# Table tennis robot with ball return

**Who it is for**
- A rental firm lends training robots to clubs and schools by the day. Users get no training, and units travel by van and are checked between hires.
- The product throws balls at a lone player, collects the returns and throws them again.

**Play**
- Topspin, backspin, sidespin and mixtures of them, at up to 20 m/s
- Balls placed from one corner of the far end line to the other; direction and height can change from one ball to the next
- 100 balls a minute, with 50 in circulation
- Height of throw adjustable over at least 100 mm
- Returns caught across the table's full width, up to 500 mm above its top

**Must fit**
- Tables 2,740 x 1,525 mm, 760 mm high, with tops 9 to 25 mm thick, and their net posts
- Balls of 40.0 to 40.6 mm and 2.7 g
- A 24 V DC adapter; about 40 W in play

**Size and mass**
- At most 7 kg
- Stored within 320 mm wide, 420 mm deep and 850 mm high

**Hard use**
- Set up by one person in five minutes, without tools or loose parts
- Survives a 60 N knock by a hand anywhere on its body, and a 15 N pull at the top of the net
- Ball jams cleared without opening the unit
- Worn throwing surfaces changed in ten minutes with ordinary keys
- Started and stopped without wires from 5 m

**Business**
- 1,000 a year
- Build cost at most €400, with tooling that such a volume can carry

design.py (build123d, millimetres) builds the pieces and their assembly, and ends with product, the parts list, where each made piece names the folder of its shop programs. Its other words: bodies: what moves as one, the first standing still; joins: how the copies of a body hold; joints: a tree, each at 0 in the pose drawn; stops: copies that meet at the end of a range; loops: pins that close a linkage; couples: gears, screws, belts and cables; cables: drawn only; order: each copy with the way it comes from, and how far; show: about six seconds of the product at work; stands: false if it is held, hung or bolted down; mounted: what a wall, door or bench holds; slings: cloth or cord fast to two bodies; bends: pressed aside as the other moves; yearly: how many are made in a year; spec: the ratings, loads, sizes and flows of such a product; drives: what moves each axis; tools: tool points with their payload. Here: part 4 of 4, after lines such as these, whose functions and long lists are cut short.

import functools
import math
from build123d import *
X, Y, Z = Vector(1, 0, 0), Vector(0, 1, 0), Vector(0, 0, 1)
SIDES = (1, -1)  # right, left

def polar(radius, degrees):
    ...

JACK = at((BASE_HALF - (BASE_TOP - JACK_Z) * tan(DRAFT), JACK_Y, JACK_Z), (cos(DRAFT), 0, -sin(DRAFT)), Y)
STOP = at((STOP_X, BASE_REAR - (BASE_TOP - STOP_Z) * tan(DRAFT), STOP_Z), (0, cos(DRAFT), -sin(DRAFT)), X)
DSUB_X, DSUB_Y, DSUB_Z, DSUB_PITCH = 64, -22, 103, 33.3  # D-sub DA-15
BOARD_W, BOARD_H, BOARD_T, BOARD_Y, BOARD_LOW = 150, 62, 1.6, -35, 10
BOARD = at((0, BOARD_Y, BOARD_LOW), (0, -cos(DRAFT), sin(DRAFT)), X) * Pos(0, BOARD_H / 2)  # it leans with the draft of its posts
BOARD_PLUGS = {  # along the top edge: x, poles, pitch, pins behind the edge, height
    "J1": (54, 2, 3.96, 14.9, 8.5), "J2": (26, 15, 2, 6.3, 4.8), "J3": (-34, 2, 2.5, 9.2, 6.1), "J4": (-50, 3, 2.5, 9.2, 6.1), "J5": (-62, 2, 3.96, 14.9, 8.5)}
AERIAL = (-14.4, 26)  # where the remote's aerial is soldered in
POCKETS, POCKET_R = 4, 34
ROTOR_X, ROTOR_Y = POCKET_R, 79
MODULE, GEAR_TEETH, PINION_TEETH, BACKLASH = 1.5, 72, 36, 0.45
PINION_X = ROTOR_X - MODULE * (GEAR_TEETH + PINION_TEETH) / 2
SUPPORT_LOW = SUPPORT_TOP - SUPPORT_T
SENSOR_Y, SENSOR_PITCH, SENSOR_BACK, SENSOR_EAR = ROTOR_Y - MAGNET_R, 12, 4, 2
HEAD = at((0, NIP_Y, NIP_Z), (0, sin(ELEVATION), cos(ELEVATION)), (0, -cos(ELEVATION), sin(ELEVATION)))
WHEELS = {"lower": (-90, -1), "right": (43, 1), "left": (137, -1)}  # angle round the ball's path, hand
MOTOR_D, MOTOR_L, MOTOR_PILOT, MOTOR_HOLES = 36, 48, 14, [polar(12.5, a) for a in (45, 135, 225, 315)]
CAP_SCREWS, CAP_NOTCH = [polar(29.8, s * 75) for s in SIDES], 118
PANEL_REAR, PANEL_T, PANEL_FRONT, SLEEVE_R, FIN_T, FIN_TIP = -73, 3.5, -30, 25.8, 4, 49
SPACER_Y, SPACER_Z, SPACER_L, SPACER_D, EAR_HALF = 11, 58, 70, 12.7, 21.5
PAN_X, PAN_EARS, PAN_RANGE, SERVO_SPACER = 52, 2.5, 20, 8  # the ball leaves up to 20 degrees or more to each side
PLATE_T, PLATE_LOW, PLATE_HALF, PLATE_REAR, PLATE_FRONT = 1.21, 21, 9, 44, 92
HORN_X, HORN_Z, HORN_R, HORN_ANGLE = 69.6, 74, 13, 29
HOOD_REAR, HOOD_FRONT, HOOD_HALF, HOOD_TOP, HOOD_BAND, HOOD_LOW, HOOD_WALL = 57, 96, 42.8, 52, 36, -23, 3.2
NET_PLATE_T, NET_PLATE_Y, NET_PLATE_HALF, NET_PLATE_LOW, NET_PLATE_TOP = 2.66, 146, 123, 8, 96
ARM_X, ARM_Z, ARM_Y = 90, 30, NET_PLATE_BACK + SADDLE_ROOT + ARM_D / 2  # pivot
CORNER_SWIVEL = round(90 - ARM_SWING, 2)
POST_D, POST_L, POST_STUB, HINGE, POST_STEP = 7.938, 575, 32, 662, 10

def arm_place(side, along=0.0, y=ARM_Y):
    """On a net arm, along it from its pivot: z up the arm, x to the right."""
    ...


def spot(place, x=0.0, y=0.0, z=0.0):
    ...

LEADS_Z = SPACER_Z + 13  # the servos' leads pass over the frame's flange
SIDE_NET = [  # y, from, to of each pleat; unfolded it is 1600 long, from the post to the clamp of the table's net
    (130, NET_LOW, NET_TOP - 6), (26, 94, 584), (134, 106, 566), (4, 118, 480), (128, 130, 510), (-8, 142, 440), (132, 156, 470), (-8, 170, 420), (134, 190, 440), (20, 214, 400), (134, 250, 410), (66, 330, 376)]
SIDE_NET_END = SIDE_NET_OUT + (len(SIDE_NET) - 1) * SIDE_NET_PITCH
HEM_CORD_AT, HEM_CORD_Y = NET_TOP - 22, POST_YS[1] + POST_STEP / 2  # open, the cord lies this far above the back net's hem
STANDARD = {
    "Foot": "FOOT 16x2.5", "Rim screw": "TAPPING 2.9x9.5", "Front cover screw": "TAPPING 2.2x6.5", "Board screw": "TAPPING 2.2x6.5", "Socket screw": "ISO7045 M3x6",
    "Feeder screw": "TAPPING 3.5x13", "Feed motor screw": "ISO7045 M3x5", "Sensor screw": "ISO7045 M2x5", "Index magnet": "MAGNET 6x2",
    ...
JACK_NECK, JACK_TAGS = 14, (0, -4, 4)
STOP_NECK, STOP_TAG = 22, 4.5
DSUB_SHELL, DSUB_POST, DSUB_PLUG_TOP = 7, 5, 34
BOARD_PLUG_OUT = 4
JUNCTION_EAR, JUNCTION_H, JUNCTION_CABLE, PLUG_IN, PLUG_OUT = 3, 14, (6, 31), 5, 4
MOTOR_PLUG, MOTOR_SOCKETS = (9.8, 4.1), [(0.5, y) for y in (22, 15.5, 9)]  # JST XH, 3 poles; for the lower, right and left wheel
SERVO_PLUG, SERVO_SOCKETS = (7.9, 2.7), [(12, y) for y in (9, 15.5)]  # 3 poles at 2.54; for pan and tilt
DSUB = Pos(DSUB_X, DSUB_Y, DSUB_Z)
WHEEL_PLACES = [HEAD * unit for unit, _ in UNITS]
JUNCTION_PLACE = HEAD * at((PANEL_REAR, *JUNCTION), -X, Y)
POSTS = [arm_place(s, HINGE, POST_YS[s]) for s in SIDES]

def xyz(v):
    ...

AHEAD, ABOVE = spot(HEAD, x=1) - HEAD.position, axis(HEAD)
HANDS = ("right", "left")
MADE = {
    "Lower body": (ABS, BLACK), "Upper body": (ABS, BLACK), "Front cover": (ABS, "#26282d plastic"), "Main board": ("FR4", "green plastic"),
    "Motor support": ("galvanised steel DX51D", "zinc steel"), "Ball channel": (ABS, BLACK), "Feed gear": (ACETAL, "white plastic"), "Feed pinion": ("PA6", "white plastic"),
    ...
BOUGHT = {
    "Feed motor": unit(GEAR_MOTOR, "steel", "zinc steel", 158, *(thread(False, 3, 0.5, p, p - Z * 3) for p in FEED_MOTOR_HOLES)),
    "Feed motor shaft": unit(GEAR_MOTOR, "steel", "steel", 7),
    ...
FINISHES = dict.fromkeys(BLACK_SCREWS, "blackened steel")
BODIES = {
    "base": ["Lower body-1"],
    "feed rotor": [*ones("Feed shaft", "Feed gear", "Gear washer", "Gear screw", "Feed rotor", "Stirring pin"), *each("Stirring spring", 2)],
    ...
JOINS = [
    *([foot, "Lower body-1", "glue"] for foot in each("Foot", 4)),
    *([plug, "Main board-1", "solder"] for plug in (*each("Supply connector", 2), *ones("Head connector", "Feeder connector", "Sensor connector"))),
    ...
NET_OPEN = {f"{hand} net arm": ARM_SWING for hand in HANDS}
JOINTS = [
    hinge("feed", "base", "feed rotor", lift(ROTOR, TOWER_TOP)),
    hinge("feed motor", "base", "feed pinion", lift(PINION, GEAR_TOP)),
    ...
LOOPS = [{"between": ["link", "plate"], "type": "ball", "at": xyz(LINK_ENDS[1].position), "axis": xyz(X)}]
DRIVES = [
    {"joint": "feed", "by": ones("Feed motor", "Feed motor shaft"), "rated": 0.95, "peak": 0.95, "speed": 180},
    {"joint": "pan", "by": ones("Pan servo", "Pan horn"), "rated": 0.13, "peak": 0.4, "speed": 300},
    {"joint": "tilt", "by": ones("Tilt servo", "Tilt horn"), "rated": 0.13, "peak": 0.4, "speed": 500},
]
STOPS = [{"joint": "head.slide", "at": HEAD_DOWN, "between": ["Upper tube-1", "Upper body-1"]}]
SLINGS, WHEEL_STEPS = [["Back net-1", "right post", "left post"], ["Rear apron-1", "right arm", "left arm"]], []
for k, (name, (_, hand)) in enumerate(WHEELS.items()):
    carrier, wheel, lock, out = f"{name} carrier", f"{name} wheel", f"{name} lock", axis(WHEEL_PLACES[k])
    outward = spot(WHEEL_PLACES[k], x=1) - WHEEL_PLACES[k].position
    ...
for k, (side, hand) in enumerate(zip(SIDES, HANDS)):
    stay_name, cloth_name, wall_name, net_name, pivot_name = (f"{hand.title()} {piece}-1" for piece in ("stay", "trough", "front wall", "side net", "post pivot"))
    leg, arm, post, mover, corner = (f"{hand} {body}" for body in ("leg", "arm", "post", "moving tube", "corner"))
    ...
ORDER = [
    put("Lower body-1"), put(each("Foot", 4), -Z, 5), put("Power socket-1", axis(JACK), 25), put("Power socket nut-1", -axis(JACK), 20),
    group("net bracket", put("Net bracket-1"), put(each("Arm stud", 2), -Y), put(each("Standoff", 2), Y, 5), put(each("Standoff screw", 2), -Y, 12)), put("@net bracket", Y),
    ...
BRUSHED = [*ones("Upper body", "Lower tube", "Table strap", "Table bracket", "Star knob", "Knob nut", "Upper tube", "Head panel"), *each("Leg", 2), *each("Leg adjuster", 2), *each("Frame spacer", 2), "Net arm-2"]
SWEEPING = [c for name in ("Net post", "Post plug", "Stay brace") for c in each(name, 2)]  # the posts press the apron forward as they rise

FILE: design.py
# Electrics. The board takes 24 V, 3 A from the adapter through the power socket, J1, a slow 4 A fuse, the stop button on J5 and a 20 milliohm shunt; the button and pulling the adapter's plug stop all drives.
#   24 V rail: three reversible sensorless drivers for the wheel motors (three phases each; 2.1 A a phase at the peak torque, 3 A allowed), and a 3.6 A bridge for the feed motor on J3.
#   The module reads the shunt and holds the whole draw to 2.9 A, which leaves 2.2 A (53 W) to the wheels: one has its rated torque at 6000 rpm, all three together up to 2700 rpm,
#   and they run up to full speed in about a second. Throwing two balls a second at that speed, the robot draws about 40 W.
#   The motors brake electrically. Above 26 V the module switches two 7 W resistors across the rail (35 W; over 6 W on average it lets the wheels coast instead).
#   5 V rail, 3 A, stepped down from 24 V: both servos, 1.2 A each at stall. 3.3 V rail, 0.8 A, from 5 V: the Bluetooth module, the remote's receiver and the index sensor on J4.
#   J2, a ribbon, the D-sub and the head cable (15 x 0.34 mm2) carry nine phases, two servo signals, and 5 V and ground on two cores each; each motor and servo plugs into the cable's end.
#   The remote and the app stop the drives through the module. The remote's aerial is a quarter-wave wire, 173 long, that lies under the rim behind the plastic front.
#   The bridge limits the feed motor to 0.3 A, its rating, and a jam shows in the index pulses.
def cable(d, finish, *stations):
    return {"d": d, "finish": finish, "through": [[body, xyz(point), xyz(Vector(way).normalized())] for body, point, way in stations]}


def on(body, place, *stations):
    return [(body, spot(place, *point), spot(place, *way) - place.position) for point, way in stations]


def in_base(*stations):
    return on("base", Location(), *stations)


def at_board(name, shift=0):
    """Where a lead comes down into its plug."""
    (x, *_, high), y = BOARD_PLUGS[name], BOARD_H / 2 + BOARD_PLUG_OUT
    return on("base", BOARD, ((x + shift, y + 6, -6), Z), ((x + shift, y, BOARD_T + high / 2), -Y))


def into_plug(socket):
    return on("head", JUNCTION_PLACE, ((*socket, JUNCTION_H + PLUG_OUT), -Z))


def motor_lead(k, *stations):
    (name, (_, hand)), place = list(WHEELS.items())[k], WHEEL_PLACES[k]
    out = polar(1, -hand * CAP_NOTCH)
    return cable(3.4, "black rubber", *on(f"{name} carrier", place, (out * MOTOR_D / 2 + Z * 29.5, out), (out * 31 + Z * 29.5, out), (out * 52 + Z * 39, out + Z * 0.35)), *on("head", HEAD, *stations),
                 *into_plug(MOTOR_SOCKETS[k]))


def servo_lead(k, y, *stations):
    (_, start, way), = into_plug(SERVO_SOCKETS[k])
    route = ((-100 - 4 * k, 44, -8), (0, -0.1, 1)), ((-95, 33 + y, 32), (0.1, -0.5, 1)), ((-87, 9 + y, 56), (0.5, -1, 0.3)), ((PANEL_REAR - 1, y, SPACER_Z), X), ((-50, y, SPACER_Z + 0.5), X), ((-6, y, LEADS_Z), X), ((14, y, LEADS_Z), X)
    return cable(2.4, "black plastic", ("head", start, -way), *on("head", HEAD, *route, *stations))


def hem_cord(side):
    """Where the apron's cord is tied to a post."""
    place = arm_place(side, HEM_CORD_AT, HEM_CORD_Y)
    return f"{HANDS[side < 0]} post", spot(place, side * POST_D / 2), spot(place, 1) - place.position


WIRES = ("red plastic", "black plastic")
CABLES = [
    *(cable(1.6, colour, *on("base", JACK, ((0, tag, -JACK_NECK - 4.5), -Z)), *in_base(((68 - 4 * n, -12, 66), (-0.5, -0.6, 0.7))), *at_board("J1", 2 - 4 * n))
      for n, (colour, tag) in enumerate(zip(WIRES, JACK_TAGS))),
    cable(1.4, WIRES[0], *in_base(((PINION_X - 7, ROTOR_Y - 11.3, 86.5), -Y), ((-44, 10, 84), (0.2, -1, 0))), *at_board("J3", 1.25)),
    cable(1.4, WIRES[1], *in_base(((PINION_X - 8.5, ROTOR_Y + 11, 86.5), -X), ((-66, ROTOR_Y, 86.5), -Y), ((-48, 10, 84), (0.2, -1, 0))), *at_board("J3", -1.25)),
    cable(2.4, "grey plastic", *in_base(((PINION_X, SENSOR_Y - 2 * SENSOR_BACK, SUPPORT_LOW - 3.2), -Y), ((-50, 22, 22.5), -Y), ((-50, -8, 55), Z)), *at_board("J4")),
    cable(1.2, "grey plastic", *in_base(((DSUB_X, DSUB_Y, DSUB_Z - 9), -Z), ((48, -22, 84), -X)), *at_board("J2")),
    cable(7, "black rubber", *on("base", DSUB, ((0, 29.6, DSUB_PLUG_TOP - 9), Y)), *in_base(((42, 50, 130), (-1, 0.8, 0.1)), ((10, 90, 165), (-0.1, 0.7, 1)), ((12, 112, 235), Z)),
          *on("head", Location(), ((16, 80, 305), (0.1, -1, 0.8)), ((30, 22, 350), (0.15, -1, 0.8))), *on("head", JUNCTION_PLACE, ((*JUNCTION_CABLE, JUNCTION_H), -Z))),
    motor_lead(0, ((-70, 56, -45), (-1, 0.35, 0.1)), ((-92, 59, -38), (-1, 0, 0.2)), ((-105, 46, -35), -Y)),
    motor_lead(1, ((-72, 62, -16), (-1, 0, -0.6)), ((-96, 60, -28), (-1, -0.1, -0.1)), ((-110, 46.5, -28.5), -Y)),
    motor_lead(2, ((-80, -48, 14), (-0.7, 0.7, 0.5)), ((-98, 0, 30), (-0.2, 1, 0)), ((-105, 30, 6), (0, 0.3, -1)), ((-103, 33.5, -11), (0.1, 0, -1))),
    servo_lead(0, 1.4, ((PAN_X - 30.3, 1.4, LEADS_Z), X)),
    servo_lead(1, -1.4, ((18.5, -8, LEADS_Z - 1), (0.25, -1, -0.2)), ((28, -15, 68), (1, 0, -0.2)), ((60, -14, 59), X), ((HORN_X, -11, HORN_Z - 6.1), Z)),
    cable(1.2, WIRES[1], *on("base", BOARD, ((*AERIAL, BOARD_T), Z)), *in_base(((-20, -45, 76), (-0.6, -0.3, 0.7)), ((-40, -48, 83), -X), ((-86, -48, 83), -X), ((-98, -36, 83), Y), ((-98, 37, 83), Y))),
    cable(3.4, "grey plastic", *on("base", STOP, ((0, 0, -STOP_NECK - STOP_TAG), -Z)), *in_base(((-56, 106, 47), -X), ((-86, 86, 50), -Y), ((-88, 10, 56), -Y)), *at_board("J5")),
    # A shock cord in the apron's hem
    cable(2, "black rubber", *map(hem_cord, SIDES)),
    *(cable(2, "black rubber", *on(f"{hand} arm", arm_place(side, 0, 0), ((side * SIDE_NET_END, SIDE_NET[-1][0], 360), -Y), ((side * SIDE_NET_END, 16, 353), -Z), ((side * SIDE_NET_END, SIDE_NET[-1][0], 346), Y)))
      for side, hand in zip(SIDES, HANDS)),  # the elastic loops that hook the side nets to the table's net posts
]

# Knocks by a hand: the copy, the way and the place
KNOCKS = [("Hood-1", -ABOVE, spot(HEAD, HOOD_FRONT - 3, 0, HOOD_TOP)), ("Motor cover-2", -AHEAD, spot(WHEEL_PLACES[1], 0, 23, 70)), ("Net bracket-1", -Z, (0, ARM_Y, NET_PLATE_TOP))]
TUGS = [(f"Net post-{k + 1}", Y, spot(place, z=-POST_L)) for k, place in enumerate(POSTS)]  # as the side nets are hooked on

product = {
    "name": "Three-wheel table tennis robot",
    "yearly": 1000,
    "pieces": {
        **{name: {"folder": name.lower().replace(" ", "_"), "material": material, "finish": finish} for name, (material, finish) in MADE.items()},
        **{name: {"bought": size, **({"finish": FINISHES[name]} if name in FINISHES else {})} for name, size in STANDARD.items()},
        **BOUGHT,
    },
    "bodies": BODIES, "joins": JOINS, "joints": JOINTS, "stops": STOPS, "loops": LOOPS, "slings": SLINGS,
    "bends": [["Back net-1", c] for c in BRUSHED] + [["Rear apron-1", c] for c in SWEEPING] + [["Left side net-1", "Net post-1"]],
    "drives": DRIVES, "cables": CABLES, "order": ORDER,
    "couples": [{"follows": "feed motor", "drive": "feed", "ratio": -GEAR_TEETH / PINION_TEETH, "between": ["Feed pinion-1", "Feed gear-1"]}],
    "tools": [{"on": "Wear strip-1", "at": xyz(spot(HEAD, PLATE_FRONT, 0, PLATE_LOW)), "payload_kg": 0.0027}],  # one ball, which glances off the strip
    "show": [
        {"move": NET_OPEN, "seconds": 1.5}, {"move": {f"{hand} corner": CORNER_SWIVEL for hand in HANDS}, "seconds": 0.3},
        *({"move": {"feed": 360 / POCKETS * 2 * n, **dict(zip((f"{name} wheel" for name in WHEELS), (1100 * n, -1500 * n, 1500 * n))), "pan": pan, "tilt": tilt}, "seconds": 1, "steady": True}
          for n, (pan, tilt) in enumerate(((-18, 12), (18, 45), (-10, 55), (14, 5), (0, 25)), 1)),
    ],
    # At work it hangs on the table's end, between the bracket and the leg adjusters, with its strap round the underframe; folded, it stands on its feet
    "stands": False, "mounted": ["Table bracket-1", "Table pad-1"],
    "spec": {"grams": 6000, "size": [280, None, 750], "volts": 24, "watts": 40,
             "loads": [{"on": c, "newtons": newtons, "way": xyz(way), "at": xyz(point)} for cases, newtons in ((KNOCKS, 60), (TUGS, 15)) for c, way, point in cases]},
}
